We fit out ships and need a ceiling lamp for engine rooms, decks and fuel stores, where flammable gas may gather.
It is a flameproof cage lamp: a hard-wired bulb under a glass globe with a guard, switched elsewhere.

1. Volume: 1,500 a year. Aim for a factory cost of about US$300 each, assembled.
2. It hangs from deckhead pads already drilled for four M10 bolts at 144 × 132 mm. Keep it within 260 × 250 mm in plan, cable glands included, and 450 mm in height.
3. Mass: 8.5 kg at most, with bulb.
4. Flameproof to IEC 60079-1, gas group IIB. An explosion of 10 bar inside must neither damage the metal nor light the gas outside.
5. One E27 bulb, 230 V, 60 W. Outside metal stays below 135 °C in 45 °C air.
6. Two M20 × 1.5 cable entries for armoured cable of 11 to 13 mm, with cores up to 4 mm². The supply must be able to loop on to the next lamp, or the second entry be shut. Earth points inside and outside.
7. The electrician must reach the terminals from one side with the lamp bolted up, without opening the part that holds the bulb.
8. One person changes the bulb on board with one hand tool and renews no seals.
9. The globe must survive knocks from ladders and crates carried past.
10. Salt air and hosing down, IP55. No paint or coating that the crew must renew.
11. The maker is a non-ferrous foundry and machine shop that also bends wire. It has no heat-treatment furnace and does not form glass.

**Design reasoning**

**What an explosion asks of the lamp**

Gas will get in, so the body must hold 10 bar and cool the flame on its way out. For IIB I work to joints 25 mm long with at most 0.2 mm gap round the lamp chamber, and 12.5 mm round the smaller wiring chamber. The certifier must confirm both.

- Globe joint: pressure acts out to the seal's 164 mm edge. π/4 × 164² × 1 MPa = 21.1 kN, or 5.3 kN on each of four screws.
- Neck joint: π/4 × 86.8² × 1 MPa = 5.9 kN, or 1.5 kN on each of four studs.
- Weight is small beside these: about 75 N on four M10 bolts.

**Two chambers, one above the other**

The terminals must be reached without opening the lamp chamber. A junction box therefore bolts to the deckhead, with a cover at its back, and a conical housing with the bulb hangs below. An 8 mm partition closes the neck, and the two leads pass it in a potted bushing.

| Choice | Taken | Alternative | Why the alternative loses |
|---|---|---|---|
| Chambers | two, with partition | one, joined through the neck | a first explosion compresses the gas in the second volume, which can then exceed 10 bar |
| Globe joint | flat flange, 26 mm path | spigot 25 mm deep | it fits the 450 mm height, but a close spigot that wide cocks and jams when lifted overhead |
| Globe in its ring | lip bedded in cement | lip between two gaskets | soft gaskets do not count as a flame path |
| Main screws | four M8 | eight | stiffer, but twice the work at each bulb change |
| Metal | aluminium A356 | gunmetal | the castings weigh about 5 kg in aluminium; at 3.3 times the density they alone pass 8.5 kg |

**A flange that has to stay shut**

The seal groove ends at 82 mm radius and the joint at 108 mm, which gives the 26 mm path. From the groove it is 13.5 mm to the M8 holes and 11.2 mm to the countersunk screws that hold the globe unit together. A 220 mm rim holds all this.

Each M8 × 30 screw passes 7 mm of housing, a 0.8 mm washer and the 10 mm retainer, and engages 12.2 mm in the globe ring. Pressure alone gives it 5,300 N / 36.6 mm² = 145 MPa. Preload and prying come on top; they, the tightening torque and the screw's strength class have to be worked out before release. The holes are tapped 14.5 mm deep and are blind, so they open no way out.

Between screws the flange wants to gape. The cone's wall therefore grows from about 7 mm at the neck to about 16 mm at the flange, and the screw blocks blend into it with an 8 mm radius. I estimate a 0.12 mm gap and about 100 MPa at that blend at 10 bar, against about 185 MPa yield for A356-T6. IEC 60079-1 tests strength at 1.5 times the explosion pressure; at 15 bar these grow in proportion to 0.18 mm and 150 MPa. Both need that test.

**Glass that never touches metal**

The globe is 152 mm across with a 7 mm wall, which leaves 39 mm beside a 60 mm bulb. Its hoop stress is 1 MPa × 69 / 7 = 10 MPa. A silicone gasket lies under the lip and round the glass. Cement fills 1.5 mm round and over the lip: 16 mm across the top plus 9 mm down the side makes a 25 mm path. The retainer is screwed down into the wet cement until it meets the ring, so the bed takes up the scatter of the glass.

**Neck, cover and cable entries**

Neck and cover each have a 14 mm spigot with 0.1 mm play; 13 mm remains between the chamfers. Bosses inside the box let each gland engage 13.5 mm, or nine threads. The terminal block sits on a cast bar just behind the cover, with an earth clamp beside it and another outside the box. A screwed brass cap on the spare gland shuts the unused entry; to loop on, a second gland nut must replace it.

**A guard for broad things**

Two crossed bows and two hoops of 3.5 mm stainless wire clear the glass by at least 6.9 mm. A flat face meets wire first. The openings between the hoops are about 60 × 115 mm, and the four below them are quarter-rounds of about 80 mm radius, so a slim bar can still reach the glass.

**Making 1,500 a year**

Gravity dies suit this number. Sand moulds need more labour for each casting. Pressure dies cost more, and trapped gas in their castings makes T6 treatment and tight walls doubtful. The castings go out for T6 before machining.

| Piece | Material | Process | What it asks of the shape |
|---|---|---|---|
| Junction box | A356 | gravity die over a sand core; milled, drilled | draft; a core, because the chamber is wider than its openings |
| Terminal cover | A356 | gravity die; milled | even plate, drafted rim |
| Lamp housing | A356 | gravity die with two slides; turned, milled, drilled | inside opens downwards; slides free the neck |
| Retainer, globe ring | A356 | gravity die; turned, then milled or drilled | machining stock on the joint faces |
| Globe gasket | silicone | moulded | parting at the flange, no undercut |
| Bows, hoops | stainless 316 wire | bent or rolled, resistance welded | open eyes, crossings that touch |
| Holder bridge | aluminium 5052-H32 | laser cut, tumbled | flat |

The castings are polished outside and left as machined on the joints, so there is no paint to renew.

**Bought parts**

Toughened globe, cement, bulb, porcelain holder and terminal block, potted bushing, certified glands and cap, earth clamps, O-rings, entry washers, stainless fasteners, the safety rope with its link, and the 6 mm key with its blade. Link and key aren't in the model yet.

**Order of assembly**

1. Weld the guard, away from the glass, and crimp the safety rope round its front leg.
2. Lay gasket, globe and cement in the ring; screw on the retainer while the cement is wet. Fit the guard on its studs.
3. Fit the terminal block, earth clamps and neck studs to the box.
4. Screw the bushing into the housing. Wire the holder on its bridge and screw the bridge in.
5. Bolt the housing to the box and connect the leads.
6. Fit the bulb, link the globe unit's rope round the housing's neck and screw the unit on, then fit glands and cover.

**Check against the brief**

| Need | Verdict |
|---|---|
| 1 Cost | Not costed: quotes for 1,500 a year must be set against the US$300 before dies are ordered. Dies, stock bought parts and a flat bridge serve it. |
| 2 Fit and size | Met: 11 mm holes at 144 × 132 mm; 230 × 220 × 401 mm, within 260 × 250 × 450 mm. |
| 3 Mass | Estimated at 7 to 7.5 kg; to be weighed. |
| 4 Flameproof | Joint lengths and gaps meet my working figures. Strength, gap under pressure and flame passage to be tested. |
| 5 Bulb and heat | E27, 230 V, 60 W: met. Metal estimated near 75 °C; to be tested. |
| 6 Cables and earths | Two M20 × 1.5 entries, glands for 11 to 13 mm armoured cable, a cap on the spare one, earth clamps inside and outside: met. Looping on with 4 mm² cores: met in size. Each onward core shares a clamp end with a 1 mm² lamp lead: 2.6 + 1.3 = 3.9 mm of copper side by side in a 4.4 mm bore, where a plain 4 mm² clamp, bored 3.5 mm, would miss by 0.4 mm. The block is bought with clamps rated for both together, and its 44 mm length fits the 45 mm seat on the bar; smaller cores to be tested. |
| 7 Terminals | Met: four screws at the back. |
| 8 Bulb change | One 6 mm key and a reusable O-ring: met. A stuck joint needs a blade as well, so the lamp is to come with a 6 mm key whose other end is that blade. Handling to be tested: the loose unit weighs about 3 kg and has no hinge. So that it cannot fall on anyone, a 3 mm stainless rope ties the guard's front leg to the housing's neck. Of its free 330 mm, 95 mm go over cone and rim and 55 mm down to the guard; the other 180 mm let the unit down, and 120 mm clear the bulb. With the lamp shut, the slack lies round the cone. Rope and guard must pass a drop test. |
| 9 Knocks | To be tested; slim objects, ladder ends and crate corners can pass the guard. The glass must therefore pass the impact test that IEC 60079-0 sets for globes without a guard; if it breaks, its wall must grow inwards, where the bulb leaves room. |
| 10 Salt, IP55, no coating | No coating: met, though bare aluminium will dull. O-rings are squeezed about 23 %; IP55, and corrosion where brass and stainless steel meet aluminium, to be tested. |
| 11 Maker | Met: heat treatment and glass are bought in; gasket moulding, laser cutting and guard welding can be too. |

Three more points stay open. The neck nuts need an open spanner or crowfoot, because the cone lies only 16 mm below the stud ends. The gasket's flange is not squeezed, so sealing at the lip rests on the cement; if water gets past it in the IP55 test, the gasket needs a raised bead there. The box's entry bosses are thick places in the casting; the first castings should be cut or X-rayed there.

design.py (build123d, millimetres) builds the pieces and their assembly, and ends with product, the parts list, where each made piece names the folder of its shop programs. Its other words: bodies: what moves as one, the first standing still; joins: how the copies of a body hold; cables: drawn only; order: each copy with the way it comes from, and how far; show: about six seconds of the product at work; stands: false if it is held, hung or bolted down; mounted: what a wall, door or bench holds; in_place: wound, tied or threaded where it sits; yearly: how many are made in a year; spec: the ratings, loads, sizes and flows of such a product. Part 1 of 2:

FILE: design.py
"""Flameproof cage lamp: cast junction box, conical housing, glass globe and wire guard."""
from math import cos, radians, sin, tan

from build123d import *


UP, DOWN = (Align.CENTER, Align.CENTER, Align.MIN), (Align.CENTER, Align.CENTER, Align.MAX)
PITCH = {4: 0.7, 5: 0.8, 6: 1, 8: 1.25, 16: 1.5, 20: 1.5}
TAP_DRILL = {4: 3.3, 5: 4.2, 6: 5, 8: 6.8, 16: 14.5, 20: 18.5}
CLEARANCE = {4: 4.5, 5: 5.5, 6: 6.6, 8: 9}
NUT = {4: (7, 3.2), 6: (10, 5.2)}  # across flats, height: ISO 4032
WASHER_T, LARGE_T, SUNK_HEAD = 0.8, 1, 11.2  # ISO 7089 M4, ISO 7093 M4, ISO 10642 M5
LOCK_T = {4: 0.9, 6: 1.6, 8: 0.8}  # spring washers, pressed flat
SPIGOT_PLAY, RING_PLAY = 0.1, 0.15  # flame gaps on the diameter (IEC 60079-1, IIB): at neck and cover, at the retainer
ORING_STRETCH = 0.02  # each O-ring is stretched so much onto its groove, and stays there
EDGE = 0.5  # chamfer on turned edges

# Junction box; z = 0 is the seat for the housing
BOX_W, BOX_D, BOX_H, BOX_FOOT, BOX_CORNER, BOX_DRAFT = 140, 86, 100.5, 3.5, 3, 1
PLATE_D, PLATE_T, PARTING = 110, 13, 92.5
LUG_X, LUG_Y, LUG_W, LUG_ANGLE, LUG_HOLE, LUG_COVE, LUG_BLEND = 72, 66, 30, 55, 11, 5, 16  # for M10 bolts
PANEL_W, PANEL_Y, PANEL_FOOT, PANEL_CORNER, PANEL_COVE = 89, 59, 7.5, 4, 6
SEAT_D = 121
ROOM_W, ROOM_D, ROOM_CORNER, ROOM_FLOOR, ROOM_ROOF, BAY_W, BAY_Y = 118, 68, 8, 17, 91, 66, 48  # wiring chamber
ENTRY, ENTRY_Z, ENTRY_X, ENTRY_SPOT = 20, 46, 68, 30  # M20 x 1.5 cable entries (EN 60423)
ENTRY_WALL, ENTRY_BOSS = 15, 28  # a boss inside takes the gland's whole thread
EARTH_X, EARTH_Y, EARTH_Z = 68.5, 36.5, 74  # outside earth screw
BAR_W, BAR_T, BAR_STEP, BLOCK_X, BLOCK_HOLES, BLOCK_SEAT, INNER_EARTH = 12, 12, 1.5, -6, 34, 45, 25  # the bar behind the cover that carries the terminals
EARTH_SLOT, SMALL_TAP = 11.1, 8.5  # the slots that keep the earth clamps from turning; depth of the M4 threads in box and housing

# Terminal cover, at the back
PAD_Y, PORT_D, PORT_Z, PORT_DEEP, PORT_THROAT = 57, 70, 45, 16, 67
COVER_W, COVER_H, COVER_T, COVER_CORNER, COVER_DRAFT = 86, 83, 7, 8, 3
COVER_HOLES, COVER_TAP, COVER_ORING = (60, 68), 14.5, 72  # a full thread stays free under a screw that has no washer (IEC 60079-1)
NOTCH_W, NOTCH_X, NOTCH_Y, NOTCH_DEEP = 8, 41.5, 22, 2  # two opposed pry notches
SPIGOT_H, SPIGOT_WALL = 14, 7  # flame path at cover and neck, 13 long between its chamfers
CORD, GROOVE_W, GROOVE_DEEP = 2.5, 3.4, 1.9  # O-rings at cover and neck

# Lamp housing; z = 0 is the main joint face
RING_D, FLANGE_T = 220, 6
CONE_D, CONE_H, NECK_D, CONE_COVE, NECK_COVE = 169, 76, 88, 3, 10
MOUTH_D, THROAT_D = 136, 68  # inside of the cone, whose wall thickens toward the main flange
HOUSING_H, NECK_FLANGE_D, NECK_FLANGE_T, NECK_CIRCLE = 97.5, 122, 7, 106
NECK_BORE, NECK_DEEP, NECK_ORING, PARTITION = 70, 21, 80, 8
BUSHING, BUSHING_BOSS, BUSHING_TAP = 16, 26, 12  # M16 x 1.5, eight threads
NECK_STUD_IN, NECK_STUD_OUT, NECK_TAP = 12, 16, 13.6  # DIN 835 studs, screwed home on their run-out
SHROUD_W, SHROUD_H, SHROUD_BORE, SHROUD_GAP, SHROUD_DRAFT, SHROUD_ROUND, SHROUD_BLEND = 25, 15.5, 16, 12, 5, 2.5, 8
BOLT_CIRCLE, BOLT_SEAT = 200, 7  # four M8 screws
REGISTER_D, REGISTER_DEEP, REGISTER_H = 148, 5, 4
BRIDGE_Z, BRIDGE_HOLES, BRIDGE_BOSS = 17, 110, 12

# Retainer and globe ring; z = 0 is the face on which they meet
RETAINER_T, PRY_GAP, PRY_DEEP = 10, 1, 2
RETAINER_BORE, RETAINER_STEP, RETAINER_CIRCLE, SINK_D = 140, 5, 198, 11.6  # step and face give a flame path of 25.5, 11.5 to the nearest hole
MAIN_ORING, MAIN_CORD, MAIN_GROOVE_W, MAIN_GROOVE_DEEP = 156, 3, 4, 2.3  # outside it lies a flame path of 26
RING_H, BOSS_D, BOSS_H, BOSS_DRAFT = 22.5, 12.5, 4, 6
RING_BORE, POCKET_D, POCKET_H, BOLT_TAP, RETAINER_TAP, STUD_IN, STUD_TAP = 160, 175, 17, 14.5, 11.6, 6, 7.2

# Globe; z = 0 is the top of its lip
GLOBE_D, GLOBE_TOP_D, GLOBE_H, GLOBE_WALL = 152, 154, 157, 7
LIP_D, LIP_T = 172, 9
GASKET_BORE = 152.6
BED = (POCKET_H - RETAINER_STEP - LIP_T) / 2  # gasket under the lip, cement over it

# Guard; z = 0 is the face of the ring's bosses
WIRE, GUARD_H, BOW_R, STUD_R, EYE_R, KNEE_R = 3.5, 166.5, 89, 101, 4.5, 5
EYE_ANGLE, EYE_TAIL = 190, 7  # an open eye
FLANK_R, FLANK_ANGLE, FLAT, HOOP_ANGLE = 300, 15, 7, 3.5

# Cable gland, drawn tight on a 12 mm cable
HEX, BODY_HEX, SLEEVE_HEX, NUT_HEX, HEX_GAP = 24, 6, 20.5, 17.5, 0.7
GLAND_BORE, ENTRY_L, TAIL_L, SEAL_L, CABLE, ENTRY_WASHER = 13.5, 15, 11, 5, 12, 1.5
CUP_L = TAIL_L - HEX_GAP + SEAL_L
GLAND_L = ENTRY_WASHER + BODY_HEX + SLEEVE_HEX + NUT_HEX + 2 * HEX_GAP

# Bulb, holder and terminals
BULB_D, BULB_L, BULB_NECK, STEM_L, CAP_D, CAP_L = 60, 108, 33, 57, 26.3, 25  # A60
HOLDER_D, HOLDER_H, HOLDER_FLOOR, HOLDER_HOLES, HOLDER_EAR = 40, 48, 20, 58, 5
POST, POST_H, CONTACT_H = 8, 6, 2
BRIDGE_T, BRIDGE_W, BRIDGE_HUB, BRIDGE_EYE = 3.04, 12, 46, 28
BLOCK_L, BLOCK_W, BLOCK_H, BLOCK_EAR, POLE_X, POLE_H, CLAMP_L = 24, 22, 16, 4, 6, 6, 16
BUSHING_HEAD, BUSHING_L, LEAD, LEAD_X = 6, 14, 2.8, 3
CRADLE_W, CRADLE_L, CRADLE_T, SADDLE_H, CORE_X = 11, 10, 1, 2.7, 3.3  # earth clamp

# Heights in the lamp
RING_Z = GUARD_H + BOSS_H + RING_H
JOINT_Z = RING_Z + RETAINER_T
NECK_Z = JOINT_Z + HOUSING_H
LIP_Z = RING_Z - RETAINER_STEP - BED
HOLDER_Z = JOINT_Z + BRIDGE_Z - BRIDGE_T

# Hole patterns
BOLTS = PolarLocations(BOLT_CIRCLE / 2, 4).locations
NECK_STUDS = PolarLocations(NECK_CIRCLE / 2, 4, 45).locations
RETAINER_SCREWS = PolarLocations(RETAINER_CIRCLE / 2, 4, 45).locations
GUARD_STUDS = [turn * Pos(STUD_R, EYE_R) for turn in PolarLocations(0, 4)]
LUGS = GridLocations(2 * LUG_X, 2 * LUG_Y, 2, 2).locations
COVER_SCREWS = GridLocations(*COVER_HOLES, 2, 2).locations
NOTCHES = [turn * Pos(NOTCH_X, NOTCH_Y) for turn in PolarLocations(0, 2)]
BRIDGE_SCREWS = GridLocations(BRIDGE_HOLES, 1, 2, 1).locations
HOLDER_SCREWS = GridLocations(HOLDER_HOLES, 1, 2, 1).locations
BLOCK_SCREWS = GridLocations(BLOCK_HOLES, 1, 2, 1).locations

# Faces of the ring and the box, z pointing out of the metal
FLIP = Rot(180, 0, 0)
STUD_HOLES = [Pos(0, 0, -RING_H - BOSS_H) * stud * FLIP for stud in GUARD_STUDS]
PAD = Pos(0, PAD_Y, PORT_Z) * Rot(-90, 0, 0)
BAR = PAD * Pos(0, 0, ROOM_D / 2 - PAD_Y)
BLOCK, EARTH_IN = BAR * Pos(BLOCK_X, 0), BAR * Pos(INNER_EARTH, 0)
EARTH_OUT = Pos(EARTH_X, EARTH_Y, EARTH_Z) * Rot(0, 90, 0)
ENTRIES = [Pos(side * ENTRY_X, 0, ENTRY_Z) * Rot(0, side * 90, 0) for side in (1, -1)]


def turned(*points, rounds=()):
    """A body of revolution about z from its half section (r, z); rounds are (corner, radius)."""
    with BuildPart() as body:
        with BuildSketch(Plane.XZ) as half:
            Polygon(*points, align=None)
            for corner, radius in rounds:
                fillet(half.vertices().sort_by_distance(corner)[0], radius)
        revolve(axis=Axis.Z)
    return body.part


def ring(outside, bore, height):
    with BuildPart() as part:
        with BuildSketch():
            Circle(outside / 2)
            Circle(bore / 2, mode=Mode.SUBTRACT)
        extrude(amount=height)
    return part.part


def hexagon(flats, height):
    """A hexagon on z = 0, its corners chamfered at both ends."""
    with BuildPart() as part:
        with BuildSketch():
            RegularPolygon(flats / 2, 6, major_radius=False)
        extrude(amount=height)
        r, run = flats / 2 - 0.2, flats / 10
        rise = run * tan(radians(30))
        add(turned((0, 0), (r, 0), (r + run, rise), (r + run, height - rise), (r, height), (0, height)), mode=Mode.INTERSECT)
    return part.part


def drill_depth(d, thread):
    """Full-diameter depth of the hole under a blind thread."""
    return round(thread + 1.5 * PITCH[d] + 0.1, 1)


def tapped(d, thread):
    """A blind tapped hole, going down from z = 0."""
    r, deep = TAP_DRILL[d] / 2, drill_depth(d, thread)
    return turned((0, 0), (d / 2, 0), (d / 2, -thread), (r, -thread), (r, -deep), (0, -deep - r * tan(radians(20))))


def bored(d, depth):
    """A bore with a chamfered mouth, going down from z = 0."""
    return turned((0, 0), (d / 2 + EDGE, 0), (d / 2, -EDGE), (d / 2, -depth), (0, -depth))


def groove(bore, width, depth):
    """A face groove for an O-ring, going down from z = 0."""
    return Pos(0, 0, -depth) * ring(bore + 2 * width, bore, depth)


def box_form(stock=0):
    """The outside of the junction box; the casting has stock on its seat and on the cover's pad."""
    lean, under, parting = tan(radians(BOX_DRAFT)), BOX_H - PLATE_T, Plane.XY.offset(PARTING)
    with BuildPart() as plate:
        with BuildSketch(parting) as plan:
            Rectangle(BOX_W, PLATE_D)
            for lug in LUGS:
                x, y, _ = lug.position
                with Locations(Location((x, y), LUG_ANGLE if x * y > 0 else -LUG_ANGLE)):
                    SlotCenterPoint((-LUG_W if x > 0 else LUG_W, 0), (0, 0), LUG_W)
            fillet([v for v in plan.vertices() if abs(v.X) < LUG_X and abs(v.Y) < LUG_Y], LUG_BLEND)
        extrude(plan.sketch, BOX_H - PARTING, taper=BOX_DRAFT)
        extrude(plan.sketch, under - PARTING, taper=BOX_DRAFT)
        fillet(plate.edges().group_by(Axis.Z)[-1], 1.5)
    with BuildPart() as body:
        with BuildSketch(Plane.YZ) as side:
            wall = BOX_D / 2 - lean * (PARTING - under)
            half = [(BOX_D / 2 - lean * (PARTING - BOX_FOOT), BOX_FOOT), (wall, under), (wall + LUG_COVE + 1, under), (wall + LUG_COVE + 1, PARTING)]
            Polygon(*half, *[(-y, z) for y, z in half[::-1]], align=None)
            fillet([v for v in side.vertices() if abs(abs(v.X) - wall) < 0.01], LUG_COVE)
        extrude(amount=BOX_W, both=True)
        with BuildSketch(parting):
            Rectangle(BOX_W, PLATE_D)
        extrude(amount=BOX_FOOT - PARTING, taper=BOX_DRAFT, mode=Mode.INTERSECT)
        fillet([e for e in body.edges() if abs(e.center().X) > BOX_W / 3 and e.center().Z < under - 0.1 or e.center().Z < BOX_FOOT + 0.1], BOX_CORNER)
    with BuildPart() as panel:  # the raised panel in front, and the cover's pad at the back
        for reach, foot, side in ((PANEL_Y, PANEL_FOOT, Align.MAX), (PANEL_Y + stock, BOX_FOOT, Align.MIN)):
            with BuildSketch(parting):
                Rectangle(PANEL_W, reach, align=(Align.CENTER, side))
            extrude(amount=foot - PARTING, taper=BOX_DRAFT)
            fillet(panel.edges().group_by(Axis.Z)[0].filter_by(Axis.Y), PANEL_CORNER)
        with BuildSketch(parting) as root:
            Rectangle(PANEL_W, BOX_D + 3 * PANEL_COVE)
            Rectangle(PANEL_W + 4 * PANEL_COVE, BOX_D - 0.3)
            fillet(root.vertices().sort_by_distance((0, 0))[:4], PANEL_COVE)
        extrude(amount=PANEL_FOOT - PARTING, taper=BOX_DRAFT)
    with BuildPart() as seat:
        add(turned((0, -stock), (SEAT_D / 2 - lean * stock, -stock), (SEAT_D / 2 + lean * PANEL_FOOT, PANEL_FOOT), (0, PANEL_FOOT)))
        with BuildSketch(parting):
            with Locations((0, stock / 2)):
                Rectangle(BOX_W, 2 * PANEL_Y + stock)
        extrude(amount=-BOX_H, taper=BOX_DRAFT, mode=Mode.INTERSECT)
    with BuildPart() as form:
        add([plate.part, body.part, panel.part, seat.part])
    return form.part


def box_room():
    """The wiring chamber: a bay behind the panel, a boss at each entry, and a throat to the port, which the terminal bar crosses."""
    inner, boss = ROOM_W / 2 - ENTRY_X, ENTRY_BOSS / 2
    with BuildPart() as throat:
        with Locations(BAR * Pos(0, 0, -BAR_T / 2)):
            Cylinder(PORT_THROAT / 2, PAD_Y - ROOM_D / 2, align=UP)
        split(bisect_by=Plane.XY.offset(ROOM_FLOOR))
    with BuildPart() as room:
        with BuildSketch(Plane.XY.offset(ROOM_ROOF)) as plan:
            RectangleRounded(ROOM_W, ROOM_D, ROOM_CORNER)
            Rectangle(BAY_W, BAY_Y, align=(Align.CENTER, Align.MAX))
            fillet([v for v in plan.vertices() if abs(v.X) < BAY_W / 2 + 1], 5)
        extrude(amount=ROOM_FLOOR - ROOM_ROOF)
        fillet(room.edges().group_by(Axis.Z)[0] + room.edges().group_by(Axis.Z)[-1], 4)
        add(throat.part)
        with Locations(*ENTRIES):
            add(turned((0, 0), (boss + 6, 0), (boss + 6, inner), (boss + 1, inner), (boss, -ENTRY_WALL), (0, -ENTRY_WALL), rounds=[((boss + 1, inner), 3)]), mode=Mode.SUBTRACT)
        with BuildSketch(Plane.XY.offset(PORT_Z)) as bar:  # its ends sweep into the back wall
            back, end = ROOM_D / 2, PORT_THROAT / 2 + BAR_T
            half = [(end + 5, back + BAR_STEP), (end + 5, back), (end, back), (end - BAR_T / 2, back - BAR_T)]
            Polygon(*half, *[(-x, y) for x, y in half[::-1]], align=None)
            fillet([v for v in bar.vertices() if abs(v.X) < end + 1], 5)
        extrude(amount=BAR_W / 2, both=True, mode=Mode.SUBTRACT)
    return room.part


def make_junction_box():
    with BuildPart() as box:
        add(box_form())
        add(box_room(), mode=Mode.SUBTRACT)
        with Locations(*[Pos(0, 0, BOX_H) * lug for lug in LUGS]):
            Hole(LUG_HOLE / 2, PLATE_T)
        add(FLIP * bored(NECK_BORE, NECK_DEEP), mode=Mode.SUBTRACT)
        with Locations(PAD):
            Box(PANEL_W + 1, 2 * BOX_H, 10, align=UP, mode=Mode.SUBTRACT)
            add(bored(PORT_D, PORT_DEEP), mode=Mode.SUBTRACT)
        with Locations(*ENTRIES):
            Cylinder(ENTRY_SPOT / 2, 5, align=UP, mode=Mode.SUBTRACT)
            Cylinder(ENTRY / 2, ENTRY_WALL, align=DOWN, mode=Mode.SUBTRACT)
        for seat, width in ((BLOCK, BLOCK_SEAT), (EARTH_IN, EARTH_SLOT)):
            with Locations(seat):
                Box(width, BAR_W, BAR_STEP, align=UP, mode=Mode.SUBTRACT)
        with BuildSketch(Plane(EARTH_OUT)):
            SlotCenterToCenter(CRADLE_L + 2, EARTH_SLOT, rotation=90)
        extrude(amount=5, mode=Mode.SUBTRACT)
        add([stud * FLIP * tapped(6, NECK_TAP) for stud in NECK_STUDS], mode=Mode.SUBTRACT)
        add([PAD * screw * tapped(6, COVER_TAP) for screw in COVER_SCREWS], mode=Mode.SUBTRACT)
        add([place * tapped(4, SMALL_TAP) for place in (EARTH_OUT, EARTH_IN, *BLOCK * BLOCK_SCREWS)], mode=Mode.SUBTRACT)
    return box.part


def cover_dish(stock=0):
    """The hollow in the cover's spigot."""
    r = PORT_D / 2 - SPIGOT_WALL
    return turned((0, 0), (r - 1, 0), (r + stock / SPIGOT_H, -SPIGOT_H - stock), (0, -SPIGOT_H - stock), rounds=[((r - 1, 0), 3)])


def make_terminal_cover():
    with BuildPart() as cover:
        with BuildSketch():
            RectangleRounded(COVER_W, COVER_H, COVER_CORNER)
        extrude(amount=COVER_T, taper=COVER_DRAFT)
        r = (PORT_D - SPIGOT_PLAY) / 2
        add(turned((0, 0), (r, 0), (r, EDGE - SPIGOT_H), (r - EDGE, -SPIGOT_H), (0, -SPIGOT_H)))
        add(cover_dish(), mode=Mode.SUBTRACT)
        add(FLIP * groove(COVER_ORING, GROOVE_W, GROOVE_DEEP), mode=Mode.SUBTRACT)
        with BuildSketch():
            with Locations(*NOTCHES):
                SlotCenterPoint((NOTCH_W / 2, 0), (0, 0), NOTCH_W)
        extrude(amount=NOTCH_DEEP, mode=Mode.SUBTRACT)
        with Locations(*COVER_SCREWS):
            Hole(CLEARANCE[6] / 2)
    return cover.part


def housing_cone():
    """The cone, with four blocks for the screw heads blended into it and into the main flange."""
    cone, neck, rim, under = CONE_D / 2, NECK_D / 2, RING_D / 2, HOUSING_H - NECK_FLANGE_T
    lean, foot, end = tan(radians(SHROUD_DRAFT)), SHROUD_W / 2, rim - EDGE - 0.2
    top = (SHROUD_H - FLANGE_T) * lean
    with BuildPart() as body:
        with BuildSketch(Plane.YZ) as section:
            Polygon((foot + FLANGE_T * lean, 0), (foot - top, SHROUD_H), (top - foot, SHROUD_H), (-foot - FLANGE_T * lean, 0), align=None)
            fillet(section.vertices().group_by(Axis.Y)[-1], SHROUD_ROUND)
        add(extrude(amount=rim + 10, both=True).rotate(Axis.Z, 90))
        add(turned((0, 0), (cone + FLANGE_T * (cone - neck) / CONE_H, 0), (neck, FLANGE_T + CONE_H), (neck, under), (0, under), rounds=[((neck, FLANGE_T + CONE_H), NECK_COVE)]).rotate(Axis.Z, 45))
        fillet([e for e in body.edges(Select.NEW) if 0.1 < e.center().Z < SHROUD_H + 0.1], SHROUD_BLEND)
        Cylinder(rim + 10, FLANGE_T, align=UP)
        fillet([e for e in body.edges() if abs(e.center().Z - FLANGE_T) < 0.01 and min((e @ t).length for t in (0, 1)) < rim], CONE_COVE)
        add(turned((0, 1), (end, 1), (end, FLANGE_T), (end - top, SHROUD_H), (cone + 10, SHROUD_H), (cone + 10, under), (0, under),
                   rounds=[((end - top, SHROUD_H), SHROUD_ROUND)]), mode=Mode.INTERSECT)
    return body.part


def housing_room(stock=0):
    """The lamp chamber, with a boss for the bushing and two for the bridge."""
    roof, boss, low = HOUSING_H - PARTITION, BUSHING_BOSS / 2, HOUSING_H - BUSHING_TAP
    with BuildPart() as room:
        add(turned((0, -stock), (MOUTH_D / 2 + 0.3, -stock), (MOUTH_D / 2, REGISTER_DEEP), (THROAT_D / 2, roof), (boss + 1, roof), (boss, low), (0, low),
                   rounds=[((THROAT_D / 2, roof), 5), ((boss + 1, roof), 3)]))
        with BuildSketch(Plane.XY.offset(BRIDGE_Z)):
            with GridLocations(BRIDGE_HOLES + BRIDGE_BOSS, 1, 2, 1):
                SlotOverall(2 * BRIDGE_BOSS, BRIDGE_BOSS)
        extrude(amount=CONE_H / 2, taper=-3, mode=Mode.SUBTRACT)
    return room.part


def make_lamp_housing():
    rim, top, well = RING_D / 2, HOUSING_H + SPIGOT_H, NECK_BORE / 2 - SPIGOT_WALL
    flange, under, spigot = NECK_FLANGE_D / 2, HOUSING_H - NECK_FLANGE_T, (NECK_BORE - SPIGOT_PLAY) / 2
    with BuildPart() as housing:
        add(housing_cone())
        add(turned((0, 0), (rim - EDGE, 0), (rim, EDGE), (rim, FLANGE_T - EDGE), (rim - EDGE, FLANGE_T), (0, FLANGE_T)))
        add(turned((0, under), (flange - EDGE, under), (flange, under + EDGE), (flange, HOUSING_H - EDGE), (flange - EDGE, HOUSING_H),
                   (spigot, HOUSING_H), (spigot, top - EDGE), (spigot - EDGE, top), (well, top), (well - 1, HOUSING_H), (0, HOUSING_H), rounds=[((well - 1, HOUSING_H), 3)]))
        add(housing_room(), mode=Mode.SUBTRACT)
        add(FLIP * bored(REGISTER_D, REGISTER_DEEP), mode=Mode.SUBTRACT)
        with BuildSketch(Plane.XY.offset(BOLT_SEAT)):
            with Locations(*BOLTS):
                Circle(SHROUD_BORE / 2)
                Rectangle(SHROUD_W, SHROUD_GAP, align=(Align.MIN, Align.CENTER))
        extrude(amount=SHROUD_H, mode=Mode.SUBTRACT)
        with Locations(*BOLTS):
            Cylinder(CLEARANCE[8] / 2, BOLT_SEAT, align=UP, mode=Mode.SUBTRACT)
        with Locations((0, 0, HOUSING_H)):
            add(groove(NECK_ORING, GROOVE_W, GROOVE_DEEP), mode=Mode.SUBTRACT)
            Cylinder(BUSHING / 2, BUSHING_TAP, align=DOWN, mode=Mode.SUBTRACT)
            with Locations(*NECK_STUDS):
                Cylinder(CLEARANCE[6] / 2, NECK_FLANGE_T, align=DOWN, mode=Mode.SUBTRACT)
        add([Pos(0, 0, BRIDGE_Z) * screw * FLIP * tapped(4, SMALL_TAP) for screw in BRIDGE_SCREWS], mode=Mode.SUBTRACT)
    return housing.part

def make_retainer():
    rim, bore, step, register = RING_D / 2, RETAINER_BORE / 2, (POCKET_D - RING_PLAY) / 2, (REGISTER_D - RING_PLAY) / 2
    top, ledge = RETAINER_T + REGISTER_H, RETAINER_T - PRY_GAP
    with BuildPart() as retainer:
        add(turned((bore, -RETAINER_STEP), (step - EDGE, -RETAINER_STEP), (step, EDGE - RETAINER_STEP), (step, 0), (rim - EDGE, 0), (rim, EDGE),
                   (rim, ledge), (rim - PRY_DEEP, ledge), (rim - PRY_DEEP, RETAINER_T), (register, RETAINER_T), (register, top - EDGE), (register - EDGE, top), (bore, top)))
        with Locations((0, 0, RETAINER_T)):
            add(groove(MAIN_ORING, MAIN_GROOVE_W, MAIN_GROOVE_DEEP), mode=Mode.SUBTRACT)
            with Locations(*BOLTS):
                Hole(CLEARANCE[8] / 2)
            with Locations(*RETAINER_SCREWS):
                CounterSinkHole(CLEARANCE[5] / 2, SINK_D / 2, counter_sink_angle=90)
    return retainer.part


def ring_bosses(end, stock=0):
    """The four feet of the guard, under the globe ring; they run out to its rim."""
    with BuildPart() as bosses:
        Cylinder(RING_D / 2 + BOSS_D + 10, 1, align=UP)
        with BuildSketch():
            with Locations(*GUARD_STUDS):
                SlotCenterPoint((BOSS_D / 2, 0), (0, 0), BOSS_D)
        extrude(amount=-BOSS_H - stock, taper=BOSS_DRAFT)
        fillet([e for wire in bosses.faces().sort_by(SortBy.AREA)[-2].inner_wires() for e in wire.edges()], 1.5)
        add(ring(2 * end, RING_BORE + 10, RING_H).moved(Pos(0, 0, -RING_H / 2)), mode=Mode.INTERSECT)
    return Pos(0, 0, -RING_H) * bosses.part


def make_globe_ring():
    rim, bore, pocket = RING_D / 2, RING_BORE / 2, POCKET_D / 2
    with BuildPart() as globe_ring:
        add(turned((pocket, -POCKET_H), (pocket, -EDGE), (pocket + EDGE, 0), (rim - EDGE, 0), (rim, -EDGE), (rim, EDGE - RING_H), (rim - EDGE, -RING_H), (bore, -RING_H), (bore, -POCKET_H)))
        add(ring_bosses(rim - EDGE))
        add([bolt * tapped(8, BOLT_TAP) for bolt in BOLTS], mode=Mode.SUBTRACT)
        add([screw * tapped(5, RETAINER_TAP) for screw in RETAINER_SCREWS], mode=Mode.SUBTRACT)
        add([stud * tapped(4, STUD_TAP) for stud in STUD_HOLES], mode=Mode.SUBTRACT)
    return globe_ring.part


def make_globe():
    r, top, centre = GLOBE_D / 2, GLOBE_TOP_D / 2, GLOBE_D / 2 - GLOBE_H
    with BuildPart() as globe:
        with BuildSketch(Plane.XZ):
            with BuildLine():
                Polyline((r - GLOBE_WALL, centre), (top - GLOBE_WALL, 0), (LIP_D / 2, 0), (LIP_D / 2, -LIP_T), (top, -LIP_T), (r, centre))
                CenterArc((0, centre), r, 0, -90)
                CenterArc((0, centre), r - GLOBE_WALL, 0, -90)
                Line((0, -GLOBE_H), (0, GLOBE_WALL - GLOBE_H))
            make_face()
        revolve(axis=Axis.Z)
    return globe.part


def make_globe_gasket():
    """Drawn free. Its collar, squeezed between glass and ring, centres the globe; its flange cushions the lip and is the cement's floor."""
    bore, collar, flange, foot = GASKET_BORE / 2, RING_BORE / 2, POCKET_D / 2, POCKET_H - RING_H
    return turned((bore, foot), (collar, foot), (collar, 0), (flange, 0), (flange, BED), (bore, BED))


def make_globe_cement():
    """Over the lip and round it, a cemented joint of 25; the retainer is screwed down into it wet."""
    bore, lip, pocket = RETAINER_BORE / 2, LIP_D / 2, POCKET_D / 2
    return turned((bore, 0), (lip, 0), (lip, -LIP_T), (pocket, -LIP_T), (pocket, BED), (bore, BED))


def bow_sizes(outer):
    """Leg, flat and tip radius of a bow; the outer one crosses under the inner, so its flats are longer."""
    angle = radians(FLANK_ANGLE)
    tip = (BOW_R - FLANK_R * (1 - cos(angle)) - FLAT * sin(angle)) / cos(angle)
    leg = GUARD_H - 2 * WIRE - KNEE_R - FLANK_R * sin(angle) - FLAT * cos(angle) - tip * (1 - sin(angle))
    more = outer * WIRE / (cos(angle) - tan(angle) * (1 - sin(angle)))
    return leg, FLAT + more, tip - more * tan(angle)


def make_bow(outer):
    leg, flat, tip = bow_sizes(outer)
    with BuildPart() as bow:
        with BuildLine(Plane.XZ) as side:
            Line((STUD_R, -WIRE / 2), (BOW_R + KNEE_R, -WIRE / 2))
            knee = JernArc((BOW_R + KNEE_R, -WIRE / 2), (-1, 0), KNEE_R, 90)
            drop = PolarLine(knee @ 1, leg, -90)
            flank = JernArc(drop @ 1, (0, -1), FLANK_R, -FLANK_ANGLE)
            run = PolarLine(flank @ 1, flat, -90 - FLANK_ANGLE)
            JernArc(run @ 1, run % 1, tip, FLANK_ANGLE - 90)
        with BuildLine(Plane.XY.offset(-WIRE / 2)) as eye:
            hook = CenterArc((STUD_R, EYE_R), EYE_R, -90, EYE_ANGLE)
            PolarLine(hook @ 1, EYE_TAIL, EYE_ANGLE)
        half = side.edges() + eye.edges()
        path = Wire(half + [edge.rotate(Axis.Z, 180) for edge in half])
        with BuildSketch(Plane(path @ 0, z_dir=path % 0)):
            Circle(WIRE / 2)
        sweep(path=path)
    return bow.part


def make_inner_bow():
    return make_bow(outer=False)


def make_outer_bow():
    return make_bow(outer=True)


def hoop_place(angle, along=0):
    """Radius and height of a hoop that lies on the bows, at that angle of their flank and so far past it."""
    a = radians(angle)
    return (BOW_R - FLANK_R + (FLANK_R + WIRE) * cos(a) - along * sin(a),
            GUARD_H - WIRE / 2 - KNEE_R - bow_sizes(False)[0] - (FLANK_R + WIRE) * sin(a) - along * cos(a))


UPPER_HOOP_R, UPPER_HOOP_Z = hoop_place(HOOP_ANGLE)
LOWER_HOOP_R, LOWER_HOOP_Z = hoop_place(FLANK_ANGLE, FLAT - 1)


def make_wire_ring(radius, wire):
    with BuildPart() as hoop:
        Torus(radius, wire / 2)
    return hoop.part


def make_upper_hoop():
    return make_wire_ring(UPPER_HOOP_R, WIRE)


def make_lower_hoop():
    return make_wire_ring(LOWER_HOOP_R, WIRE)


def make_holder_bridge():
    with BuildPart() as bridge:
        with BuildSketch() as plan:
            SlotCenterToCenter(BRIDGE_HOLES, BRIDGE_W)
            Circle(BRIDGE_HUB / 2)
            Circle(BRIDGE_EYE / 2, mode=Mode.SUBTRACT)
            with Locations(*BRIDGE_SCREWS, *HOLDER_SCREWS):
                Circle(CLEARANCE[4] / 2, mode=Mode.SUBTRACT)
        extrude(amount=BRIDGE_T)
    return bridge.part


# Bought parts


def make_gland_body():
    with BuildPart() as body:
        add(hexagon(HEX, BODY_HEX))
        Cylinder(ENTRY / 2, ENTRY_L, align=DOWN)
        Cylinder(ENTRY / 2, BODY_HEX + TAIL_L, align=UP)
        Hole(GLAND_BORE / 2)
    return body.part


def gland_cup(length, tail=0, bore=GLAND_BORE):
    """A hexagon with a female M20 x 1.5 thread and room for a seal behind it."""
    with BuildPart() as cup:
        add(hexagon(HEX, length))
        Cylinder(ENTRY / 2, length + tail, align=UP)
        Cylinder(ENTRY / 2, CUP_L, align=UP, mode=Mode.SUBTRACT)
        if bore:
            Hole(bore / 2)
    return cup.part


def make_gland_sleeve():
    # The armour cone and clamping ring in it are left undrawn
    return gland_cup(SLEEVE_HEX, TAIL_L)


def make_gland_nut():
    return gland_cup(NUT_HEX)


def make_blanking_cap():
    # It takes the place of the spare gland's nut, so that only metal threads lead out of the box
    return gland_cup(NUT_HEX, bore=0)


def make_gland_seal():
    return ring(ENTRY, CABLE, SEAL_L)


def make_barrier_bushing():
    with BuildPart() as bushing:
        add(hexagon(20, BUSHING_HEAD))
        Cylinder(BUSHING / 2, BUSHING_L, align=DOWN)
        with GridLocations(2 * LEAD_X, 1, 2, 1):
            Hole(LEAD / 2)
    return bushing.part


def make_bulb_cap():
    # Screw shell, insulator and centre eyelet as one solid
    r = CAP_D / 2
    return turned((0, 0), (4, 0), (6.5, 1.2), (10.5, 4), (r, 6), (r, CAP_L), (0, CAP_L))


def make_bulb_glass():
    with BuildPart() as glass:
        for wall, mode in ((0, Mode.ADD), (0.8, Mode.SUBTRACT)):
            with BuildSketch(Plane.XZ):
                with BuildLine():
                    ball = CenterArc((0, BULB_L - BULB_D / 2), BULB_D / 2 - wall, -35, 125)
                    neck = Spline((CAP_D / 2 - wall, CAP_L), (BULB_NECK / 2 - wall, 42), ball @ 0, tangents=((0.05, 1), ball % 0))
                    Polyline(neck @ 0, (0, CAP_L), ball @ 1)
                make_face()
            revolve(axis=Axis.Z, mode=mode)
    return glass.part


def make_bulb_stem():
    tip = BULB_L - BULB_D / 2 - 0.4
    return turned((0, CAP_L), (4.5, CAP_L), (4.5, STEM_L), (1.5, STEM_L), (1.5, tip), (0, tip))


def make_bulb_filament():
    top = BULB_L - BULB_D / 2
    with BuildPart() as filament:
        with BuildLine(Plane.XZ) as wire:
            FilletPolyline((-3, STEM_L), (-3, STEM_L + 3), (-13, top), (13, top), (3, STEM_L + 3), (3, STEM_L), radius=1)
        with BuildSketch(Plane.XY.offset(STEM_L)):
            with Locations((-3, 0)):
                Circle(0.35)
        sweep(path=wire.line)
    return filament.part


def make_lamp_holder():
    with BuildPart() as holder:
        with BuildSketch():
            SlotCenterToCenter(HOLDER_HOLES, 12)
        extrude(amount=HOLDER_EAR)
        Cylinder(HOLDER_D / 2, HOLDER_H, align=UP)
        with Locations((0, 0, HOLDER_FLOOR)):
            Cylinder(CAP_D / 2 + 1, HOLDER_H, align=UP, mode=Mode.SUBTRACT)
        with Locations(*HOLDER_SCREWS):
            Hole(CLEARANCE[4] / 2)
        with GridLocations(2 * POST, 1, 2, 1):
            Hole(2)
    return holder.part


def make_holder_shell():
    with BuildPart() as shell:
        with Locations((0, 0, HOLDER_FLOOR)):
            add(ring(CAP_D + 2, CAP_D, CAP_L))
        with Locations((-POST, 0, HOLDER_FLOOR + 1)):  # strap and terminal post
            Box(CAP_D / 2 + 0.5 - POST, 3, 1, align=(Align.MAX, Align.CENTER, Align.MAX))
            Cylinder(2, POST_H + HOLDER_FLOOR + 1, align=DOWN)
    return shell.part


def make_holder_contact():
    with BuildPart() as contact:
        with Locations((0, 0, HOLDER_FLOOR)):
            Cylinder(3, CONTACT_H, align=UP)
        with Locations((POST, 0, HOLDER_FLOOR + 1)):  # strap and terminal post
            Box(POST, 3, 1, align=(Align.MAX, Align.CENTER, Align.MAX))
            Cylinder(2, POST_H + HOLDER_FLOOR + 1, align=DOWN)
    return contact.part


def make_terminal_block():
    with BuildPart() as block:
        with BuildSketch():
            SlotCenterToCenter(BLOCK_HOLES, 10)
            with Locations(*BLOCK_SCREWS):
                Circle(CLEARANCE[4] / 2, mode=Mode.SUBTRACT)
        extrude(amount=BLOCK_EAR)
        Box(BLOCK_L, BLOCK_W, BLOCK_H, align=UP)
        with Locations((-POLE_X, 0, POLE_H), (POLE_X, 0, POLE_H)):
            Cylinder(3.5, BLOCK_W, rotation=(90, 0, 0), mode=Mode.SUBTRACT)
            with GridLocations(1, CLAMP_L / 2, 1, 2):
                Cylinder(2.6, BLOCK_H, align=UP, mode=Mode.SUBTRACT)
    return block.part


def make_terminal_clamp():
    with BuildPart() as clamp:
        Cylinder(3.5, CLAMP_L, rotation=(90, 0, 0))
        with GridLocations(1, CLAMP_L / 2, 1, 2):
            add(turned((0, 0), (1.5, 0), (1.5, 5), (2.5, 5), (2.5, 7), (0, 7)))
        Cylinder(2.2, CLAMP_L, rotation=(90, 0, 0), mode=Mode.SUBTRACT)  # a 4 mm2 core and a lamp lead side by side
    return clamp.part


def make_earth_cradle():
    """It lies between copper and aluminium; its flanks keep the cores in and the saddle from turning."""
    with BuildPart() as cradle:
        Box(CRADLE_W, CRADLE_L, CRADLE_T + SADDLE_H, align=UP)
        with Locations((0, 0, CRADLE_T)):
            Box(CRADLE_W - 1.6, CRADLE_L, SADDLE_H, align=UP, mode=Mode.SUBTRACT)
        Hole(2.15)
    return cradle.part


def make_earth_saddle():
    """Drawn shut; each wing presses one core."""
    with BuildPart() as saddle:
        Box(CRADLE_W - 1.8, CRADLE_L, SADDLE_H, align=UP)
        with GridLocations(2 * CORE_X, 1, 2, 1):
            Cylinder(1.1, CRADLE_L, rotation=(90, 0, 0), mode=Mode.SUBTRACT)
        Hole(2.15)
    return saddle.part


def make_stud(d, length):
    return turned((0, 0), (d / 2, 0), (d / 2, 0.5 - length), (d / 2 - 0.5, -length), (0, -length))


def make_nut(d):
    with BuildPart() as nut:
        add(hexagon(*NUT[d]))
        Hole(d / 2)
    return nut.part


def make_socket_screw(d, length, head, key, sunk=False):
    """ISO 4762, or ISO 10642 if sunk."""
    top, r = 0 if sunk else d, head / 2
    with BuildPart() as screw:
        add(make_stud(d, length))
        add(turned((0, 0), (r, 0), (0, -r)) if sunk else turned((0, 0), (r, 0), (r, 0.9 * d), (r - 0.1 * d, d), (0, d)))
        with BuildSketch(Plane.XY.offset(top)):
            RegularPolygon(key / 2, 6, major_radius=False)
        extrude(amount=-0.45 * d, mode=Mode.SUBTRACT)
    return screw.part


def make_pan_screw(length):
    """ISO 7045, M4."""
    with BuildPart() as screw:
        add(make_stud(4, length))
        add(turned((0, 0), (4, 0), (4, 3.1), (0, 3.1), rounds=[((4, 3.1), 1.7)]))
        with Locations((0, 0, 3.1)), PolarLocations(0, 2, angular_range=180):
            Box(4.2, 1, 2, align=DOWN, mode=Mode.SUBTRACT)
    return screw.part


def make_o_ring(bore, cord):
    """Drawn as it is stretched onto a groove of that bore."""
    return make_wire_ring((bore + cord) / 2, cord)


if __name__ == "__main__":
    BOX, HOUSING, RING, GUARD = (Pos(0, 0, z) for z in (NECK_Z, JOINT_Z, RING_Z, GUARD_H))
    HOLDER = Pos(0, 0, HOLDER_Z) * FLIP
    BULB = HOLDER * Pos(0, 0, HOLDER_FLOOR + CONTACT_H)
    NECK_SEATS = [Pos(0, 0, NECK_Z - NECK_FLANGE_T) * stud * FLIP * Rot(0, 0, 30) for stud in NECK_STUDS]
    COVER_SEATS = [BOX * PAD * Pos(0, 0, COVER_T) * screw for screw in COVER_SCREWS]
    BOLT_SEATS = [HOUSING * Pos(0, 0, BOLT_SEAT) * bolt for bolt in BOLTS]
    EYE_SEATS = [Pos(0, 0, GUARD_H - WIRE) * stud * FLIP for stud in GUARD_STUDS]
    EARTHS = [BOX * EARTH_IN, BOX * EARTH_OUT]
    EARTH_SEATS = [earth * Pos(0, 0, CRADLE_T + SADDLE_H) for earth in EARTHS]
    BLOCK_SEATS = [BOX * BLOCK * Pos(0, 0, BLOCK_EAR) * screw for screw in BLOCK_SCREWS]
    BRIDGE_SEATS, HOLDER_SEATS = HOLDER * BRIDGE_SCREWS, Pos(0, 0, HOLDER_Z + BRIDGE_T) * HOLDER_SCREWS
    M4_LOCKS = [*EARTH_SEATS, *(seat * Pos(0, 0, WASHER_T) for seat in BLOCK_SEATS), *BRIDGE_SEATS, *HOLDER_SEATS, *(seat * Pos(0, 0, LARGE_T) for seat in EYE_SEATS)]
    GLANDS = [BOX * entry * Pos(0, 0, ENTRY_WASHER) for entry in ENTRIES]
    SLEEVES = [gland * Pos(0, 0, BODY_HEX + HEX_GAP) for gland in GLANDS]
    NUTS = [sleeve * Pos(0, 0, SLEEVE_HEX + HEX_GAP) for sleeve in SLEEVES]

    def copies(piece, places, lift=0):
        return [place * Pos(0, 0, lift) * piece for place in places]

    assembly = Compound(children=[
        BOX * make_junction_box(),  # Junction box-1
        BOX * PAD * make_terminal_cover(),  # Terminal cover-1
        HOUSING * make_lamp_housing(),  # Lamp housing-1
        RING * make_retainer(),  # Retainer-1
        RING * make_globe_ring(),  # Globe ring-1
        Pos(0, 0, LIP_Z) * make_globe(),  # Globe-1
        Pos(0, 0, LIP_Z) * make_globe_cement(),  # Globe cement-1
        Pos(0, 0, RING_Z - POCKET_H) * make_globe_gasket(),  # Globe gasket-1
        GUARD * make_inner_bow(),  # Inner bow-1
        GUARD * Rot(0, 0, 90) * make_outer_bow(),  # Outer bow-1
        Pos(0, 0, UPPER_HOOP_Z) * make_upper_hoop(),  # Upper hoop-1
        Pos(0, 0, LOWER_HOOP_Z) * make_lower_hoop(),  # Lower hoop-1
        Pos(0, 0, HOLDER_Z) * make_holder_bridge(),  # Holder bridge-1
        *copies(make_gland_body(), [gland * Rot(0, 0, 30) for gland in GLANDS]),  # Gland body
        *copies(make_gland_sleeve(), SLEEVES),  # Gland sleeve
        NUTS[0] * make_gland_nut(),  # Gland nut-1
        NUTS[1] * Rot(0, 0, 30) * make_blanking_cap(),  # Blanking cap-1
        *copies(make_gland_seal(), SLEEVES + NUTS, CUP_L - SEAL_L),  # Gland seal
        *copies(ring(HEX, ENTRY + 0.2, ENTRY_WASHER), GLANDS, -ENTRY_WASHER),  # Entry washer
        BOX * make_barrier_bushing(),  # Barrier bushing-1
        HOLDER * make_lamp_holder(),  # Lamp holder-1
        HOLDER * make_holder_shell(),  # Holder shell-1
        HOLDER * make_holder_contact(),  # Holder contact-1
        BULB * make_bulb_cap(),  # Bulb cap-1
        BULB * make_bulb_glass(),  # Bulb glass-1
        BULB * make_bulb_stem(),  # Bulb stem-1
        BULB * make_bulb_filament(),  # Bulb filament-1
        BOX * BLOCK * make_terminal_block(),  # Terminal block-1
        *copies(make_terminal_clamp(), [BOX * BLOCK * Pos(x, 0, POLE_H) for x in (POLE_X, -POLE_X)]),  # Terminal clamp
        *copies(make_earth_cradle(), EARTHS),  # Earth cradle
        *copies(make_earth_saddle(), EARTHS, CRADLE_T),  # Earth saddle
        Pos(0, 0, JOINT_Z - MAIN_GROOVE_DEEP / 2) * make_o_ring(MAIN_ORING, MAIN_CORD),  # Main O-ring-1
        Pos(0, 0, NECK_Z - GROOVE_DEEP / 2) * make_o_ring(NECK_ORING, CORD),  # Neck O-ring-1
        BOX * PAD * Pos(0, 0, GROOVE_DEEP / 2) * make_o_ring(COVER_ORING, CORD),  # Cover O-ring-1
        *copies(make_socket_screw(8, 30, 13, 6), BOLT_SEATS, LOCK_T[8]),  # Main screw
        *copies(make_socket_screw(6, 20, 10, 5), COVER_SEATS, LOCK_T[6]),  # Cover screw
        *copies(make_socket_screw(5, 20, SUNK_HEAD, 3, sunk=True), RING * RETAINER_SCREWS, RETAINER_T - (SINK_D - SUNK_HEAD) / 2),  # Retainer screw
        *copies(make_stud(6, NECK_STUD_IN + NECK_STUD_OUT), BOX * NECK_STUDS, NECK_STUD_IN),  # Neck stud
        *copies(make_nut(6), NECK_SEATS, LOCK_T[6]),  # Neck nut
        *copies(make_stud(4, 16), GUARD * GUARD_STUDS, STUD_IN),  # Guard stud
        *copies(make_nut(4), EYE_SEATS, LARGE_T + LOCK_T[4]),  # Guard nut
        *copies(make_pan_screw(10), BRIDGE_SEATS, LOCK_T[4]),  # Bridge screw
        *copies(make_pan_screw(14), HOLDER * HOLDER_SCREWS, HOLDER_EAR),  # Holder screw
        *copies(make_nut(4), HOLDER_SEATS, LOCK_T[4]),  # Holder nut
        *copies(make_pan_screw(12), BLOCK_SEATS, WASHER_T + LOCK_T[4]),  # Block screw
        *copies(make_pan_screw(12), EARTH_SEATS, LOCK_T[4]),  # Earth screw
        *copies(ring(9, 4.3, WASHER_T), BLOCK_SEATS),  # Washer M4
        *copies(ring(12, 4.3, LARGE_T), EYE_SEATS),  # Guard washer
        *copies(ring(7.6, 4.1, LOCK_T[4]), M4_LOCKS),  # Spring washer M4
        *copies(ring(9.9, 6.1, LOCK_T[6]), NECK_SEATS + COVER_SEATS),  # Spring washer M6
        *copies(ring(13, 8.4, LOCK_T[8]), BOLT_SEATS),  # Spring washer M8
    ])


def made(name, material, finish, **more):
    return {name: {"folder": name.lower().replace(" ", "_"), "material": material, "finish": finish, **more}}


def thread(male, d, start, end, pitch=1.5):
    return {"male": male, "d": d, "pitch": pitch, "from": [0, 0, start], "to": [0, 0, end]}


def tap(d, mouth, depth):
    return {"male": False, "d": d, "pitch": PITCH[d], "from": list(mouth.position), "to": list((mouth * Pos(0, 0, -depth)).position)}


def each(name, *numbers):
    return [f"{name}-{n}" for n in numbers or (1, 2, 3, 4)]


def put(names, way, travel):
    return {"put": names, "from": way, "travel": travel}


def lead(colour, *through, d=LEAD):
    return {"d": d, "finish": colour, "through": [["lamp", list(point), list(way)] for point, way in through]}


def around(angle, r, z, y=0):
    """A point at that angle round the lamp's axis, or round an upright axis at y."""
    return Vector(r * cos(radians(angle)), y + r * sin(radians(angle)), z)


def rope(*points):
    """Points of a rope, each with its way there, along the chord between its neighbours."""
    ends = [points[0], *points, points[-1]]
    return [(point, (after - before).normalized()) for before, point, after in zip(ends, points, ends[2:])]


def o_ring(groove_bore, cord):
    return {"bought": f"ORING {round(groove_bore * (1 - ORING_STRETCH))}x{cord}", "material": "silicone"}


def gland(name, grams, *threads):
    return {"bought": name, "material": "brass", "finish": "brass", "grams": grams, "threads": list(threads)}

ABOVE, BELOW, RIGHT, LEFT, BACK, FRONT = [0, 0, 1], [0, 0, -1], [1, 0, 0], [-1, 0, 0], [0, 1, 0], [0, -1, 0]
CAST, POLISHED = "aluminium A356", "polished aluminium"  # the castings go out for T6 heat treatment before they are machined; the shop has no such step
WIRE_STEEL = "stainless steel 316"  # hard drawn, 600 MPa at yield or more
BULB_NAME = "clear filament bulb A60 E27, 230 V 60 W"

HOLDER_NAME = "porcelain lamp holder E27 with two fixing ears, 250 V 4 A, T250"
BLOCK_NAME = "porcelain terminal block, 2 poles, 6 mm2, 450 V 41 A, 44 long, each clamp end rated for cores of 4 and 1 mm2 together"
GLAND_NAME = "flameproof double-compression cable gland M20 x 1.5, brass, with armour clamp, for cable of 11 to 13 mm"
EARTH_NAME = "stainless earth clamp M4, cradle and saddle, for two cores of 1.5 to 4 mm2"
CUP = thread(False, ENTRY, 0, TAIL_L - HEX_GAP)
CABLE_END, POLE_Y, POLE_Z = Vector(ROOM_W / 2 - 12, 0, NECK_Z + ENTRY_Z), ROOM_D / 2 + POLE_H, NECK_Z + PORT_Z
EARTH_END = Vector(INNER_EARTH + CORE_X, ROOM_D / 2 + CRADLE_T + 1, POLE_Z + CRADLE_L / 2)
CORES = [(1, "brown rubber"), (-1, "blue rubber")]
LEAD_LOOP = [(0, 26, 52, LEFT), (-32, 0, 42, FRONT), (0, -32, 30, RIGHT)]  # above the holder
# The stainless safety rope: once round the neck, down round the cone, over the rim and round the guard's front leg; its link and crimp are left undrawn
ROPE_D = 3
ROPE_PATH = rope(
    *[around(30 * n - 285, 52 + n / 3, NECK_Z - 21.5 - n / 2) for n in range(13)],
    *[around(30 * n + 75, 56 + 5.5 * n, NECK_Z - 27.5 - 10 * n) for n in range(1, 5)],
    around(215, RING_D / 2 - 4, JOINT_Z + 17), around(225, RING_D / 2 + 6, JOINT_Z + 2), around(238, RING_D / 2 + 5, GUARD_H - 1.5),
    *[around(45 * n + 270, 9, GUARD_H - 17.5 - 0.8 * n, -BOW_R - 4.5) for n in range(8)])

product = {
    "name": "Flameproof cage lamp",
    "yearly": 1500,
    "pieces": {
        **made("Junction box", CAST, POLISHED, threads=[*(tap(6, stud * FLIP, NECK_TAP) for stud in NECK_STUDS), *(tap(ENTRY, entry, ENTRY_WALL) for entry in ENTRIES)]),
        **made("Terminal cover", CAST, POLISHED),
        **made("Lamp housing", CAST, POLISHED),
        **made("Retainer", CAST, POLISHED),
        **made("Globe ring", CAST, POLISHED, threads=[tap(4, stud, STUD_TAP) for stud in STUD_HOLES]),
        **made("Globe gasket", "silicone", "black rubber"),
        **made("Inner bow", WIRE_STEEL, "steel"),
        **made("Outer bow", WIRE_STEEL, "steel"),
        **made("Upper hoop", WIRE_STEEL, "steel"),
        **made("Lower hoop", WIRE_STEEL, "steel"),
        **made("Holder bridge", "aluminium 5052-H32", "aluminium"),
        "Gland body": gland(GLAND_NAME, 55, thread(True, ENTRY, -ENTRY_WASHER, -ENTRY_L), thread(True, ENTRY, BODY_HEX + HEX_GAP, BODY_HEX + TAIL_L)),
        "Gland sleeve": gland(GLAND_NAME, 55, CUP, thread(True, ENTRY, SLEEVE_HEX + HEX_GAP, SLEEVE_HEX + TAIL_L)),
        "Gland nut": gland(GLAND_NAME, 30, CUP),
        "Gland seal": {"bought": GLAND_NAME, "material": "silicone", "finish": "black rubber", "grams": 1},
        "Blanking cap": gland("flameproof blanking cap for a cable gland, female M20 x 1.5, brass", 33, CUP),
        "Globe": {"bought": f"toughened borosilicate well glass {GLOBE_D} x {GLOBE_H} with a {LIP_D} lip", "material": "glass", "finish": "clear", "grams": 1190},
        "Globe cement": {"bought": "non-slump silicone cement, 200 C", "material": "silicone", "finish": "black rubber", "grams": 23},
        "Entry washer": {"bought": "nylon entry washer M20, 20.2 x 24 x 1.5", "material": "PA6", "finish": "black plastic", "grams": 0.2},
        "Barrier bushing": {"bought": "flameproof line bushing M16 x 1.5 with two potted cores, 690 V", "material": "brass", "finish": "brass", "grams": 28, "threads": [thread(True, BUSHING, 0, -BUSHING_L)]},
        "Lamp holder": {"bought": HOLDER_NAME, "material": "porcelain", "finish": "white ceramic", "grams": 100},
        "Holder shell": {"bought": HOLDER_NAME, "material": "brass", "finish": "brass", "grams": 9, "threads": [thread(False, CAP_D, HOLDER_FLOOR + 6, HOLDER_FLOOR + CAP_L, 3.63)]},
        "Holder contact": {"bought": HOLDER_NAME, "material": "brass", "finish": "brass", "grams": 3},
        "Bulb cap": {"bought": BULB_NAME, "material": "brass", "finish": "nickel", "grams": 6, "threads": [thread(True, CAP_D, 6, CAP_L - 2, 3.63)]},
        "Bulb glass": {"bought": BULB_NAME, "material": "glass", "finish": "clear", "grams": 24},
        "Bulb stem": {"bought": BULB_NAME, "material": "glass", "finish": "clear", "grams": 3},
        "Bulb filament": {"bought": BULB_NAME, "material": "tungsten", "finish": "steel", "grams": 0.2},
        "Terminal block": {"bought": BLOCK_NAME, "material": "porcelain", "finish": "white ceramic", "grams": 17},
        "Terminal clamp": {"bought": BLOCK_NAME, "material": "brass", "finish": "brass", "grams": 3.5},
        "Earth cradle": {"bought": EARTH_NAME, "material": "stainless steel 316", "finish": "steel", "grams": 1.1},
        "Earth saddle": {"bought": EARTH_NAME, "material": "stainless steel 316", "finish": "steel", "grams": 1.4},
        "Main O-ring": o_ring(MAIN_ORING, MAIN_CORD),
        "Neck O-ring": o_ring(NECK_ORING, CORD),
        "Cover O-ring": o_ring(COVER_ORING, CORD),
        "Neck stud": {"bought": f"stud DIN 835 M6 x {NECK_STUD_OUT}, metal end {NECK_STUD_IN}", "material": "stainless steel 316", "finish": "steel", "grams": 5,
                      "threads": [thread(True, 6, 0, -NECK_STUD_IN, 1), thread(True, 6, -NECK_STUD_IN - 3, -NECK_STUD_IN - NECK_STUD_OUT, 1)]},
        **{name: {"bought": size, "material": "stainless steel 316", "finish": "steel"} for name, size in {
            "Main screw": "ISO4762 M8x30", "Cover screw": "ISO4762 M6x20", "Retainer screw": "ISO10642 M5x20",
            "Neck nut": "ISO4032 M6", "Guard stud": "ROD M4x16", "Guard nut": "ISO4032 M4",
            "Bridge screw": "ISO7045 M4x10", "Holder screw": "ISO7045 M4x14", "Holder nut": "ISO4032 M4",
            "Block screw": "ISO7045 M4x12", "Earth screw": "ISO7045 M4x12", "Washer M4": "ISO7089 M4",
            "Guard washer": "large washer ISO7093 M4, 12 x 1",
            "Spring washer M4": "spring lock washer M4, DIN 127 B, 4.1 x 7.6 x 0.9",
            "Spring washer M6": "spring lock washer M6, DIN 7980, square section, 6.1 x 9.9 x 1.6",
            "Spring washer M8": "serrated conical spring washer M8, 8.4 x 13 x 0.8"}.items()},
    },
    "bodies": {"lamp": ["Junction box-1"]},
    # The guard is resistance welded at its nine crossings, and the globe's lip is bedded in silicone cement
    # Each hoop's own ends are butt welded, studs and bushing are set in locking compound, and joint faces and entry threads go together greased
    "joins": [["Inner bow-1", "Outer bow-1", "weld"], *[[f"{hoop} hoop-1", f"{bow} bow-1", "weld"] for hoop in ("Upper", "Lower") for bow in ("Inner", "Outer")],
              *[["Globe cement-1", f"{name}-1", "glue"] for name in ("Globe", "Globe ring", "Retainer")]],
    # Supply cable in the right gland, its three cores, and two silicone lamp leads, with a loop that lets the holder out to be wired
    # Switch and fuse are in the ship's distribution board
    "cables": [
        lead("black rubber", ((ENTRY_X + GLAND_L, 0, CABLE_END.Z), LEFT), (CABLE_END, LEFT), d=CABLE),
        *[lead(colour, (CABLE_END + (0, 2 * side, 2), LEFT), ((BLOCK_X + side * POLE_X, ROOM_D / 2 - 6, POLE_Z + 24), BACK),
               ((BLOCK_X + side * POLE_X, POLE_Y, POLE_Z + BLOCK_W / 2), BELOW), ((BLOCK_X + side * POLE_X, POLE_Y, POLE_Z + 2), BELOW)) for side, colour in CORES],
        lead("green-yellow rubber", (CABLE_END + (0, 0, -2), LEFT), ((EARTH_END.X - 2, ROOM_D / 2 - 8, POLE_Z + 15), BACK), (EARTH_END, BELOW)),
        *[lead(colour, ((BLOCK_X + side * POLE_X, POLE_Y, POLE_Z - 2), BELOW), ((BLOCK_X + side * POLE_X, POLE_Y, POLE_Z - BLOCK_W / 2), BELOW), ((BLOCK_X + side * POLE_X, 20, NECK_Z + 24), FRONT),
               ((side * LEAD_X, 0, NECK_Z + BUSHING_HEAD), BELOW), ((side * LEAD_X, 0, NECK_Z - BUSHING_L), BELOW),
               *[((side * x, side * y, HOLDER_Z + z), [side * v for v in way]) for x, y, z, way in LEAD_LOOP], ((side * POST, 0, HOLDER_Z + POST_H), BELOW))
          for side, colour in CORES],
        lead("steel", *ROPE_PATH, d=ROPE_D),
    ],
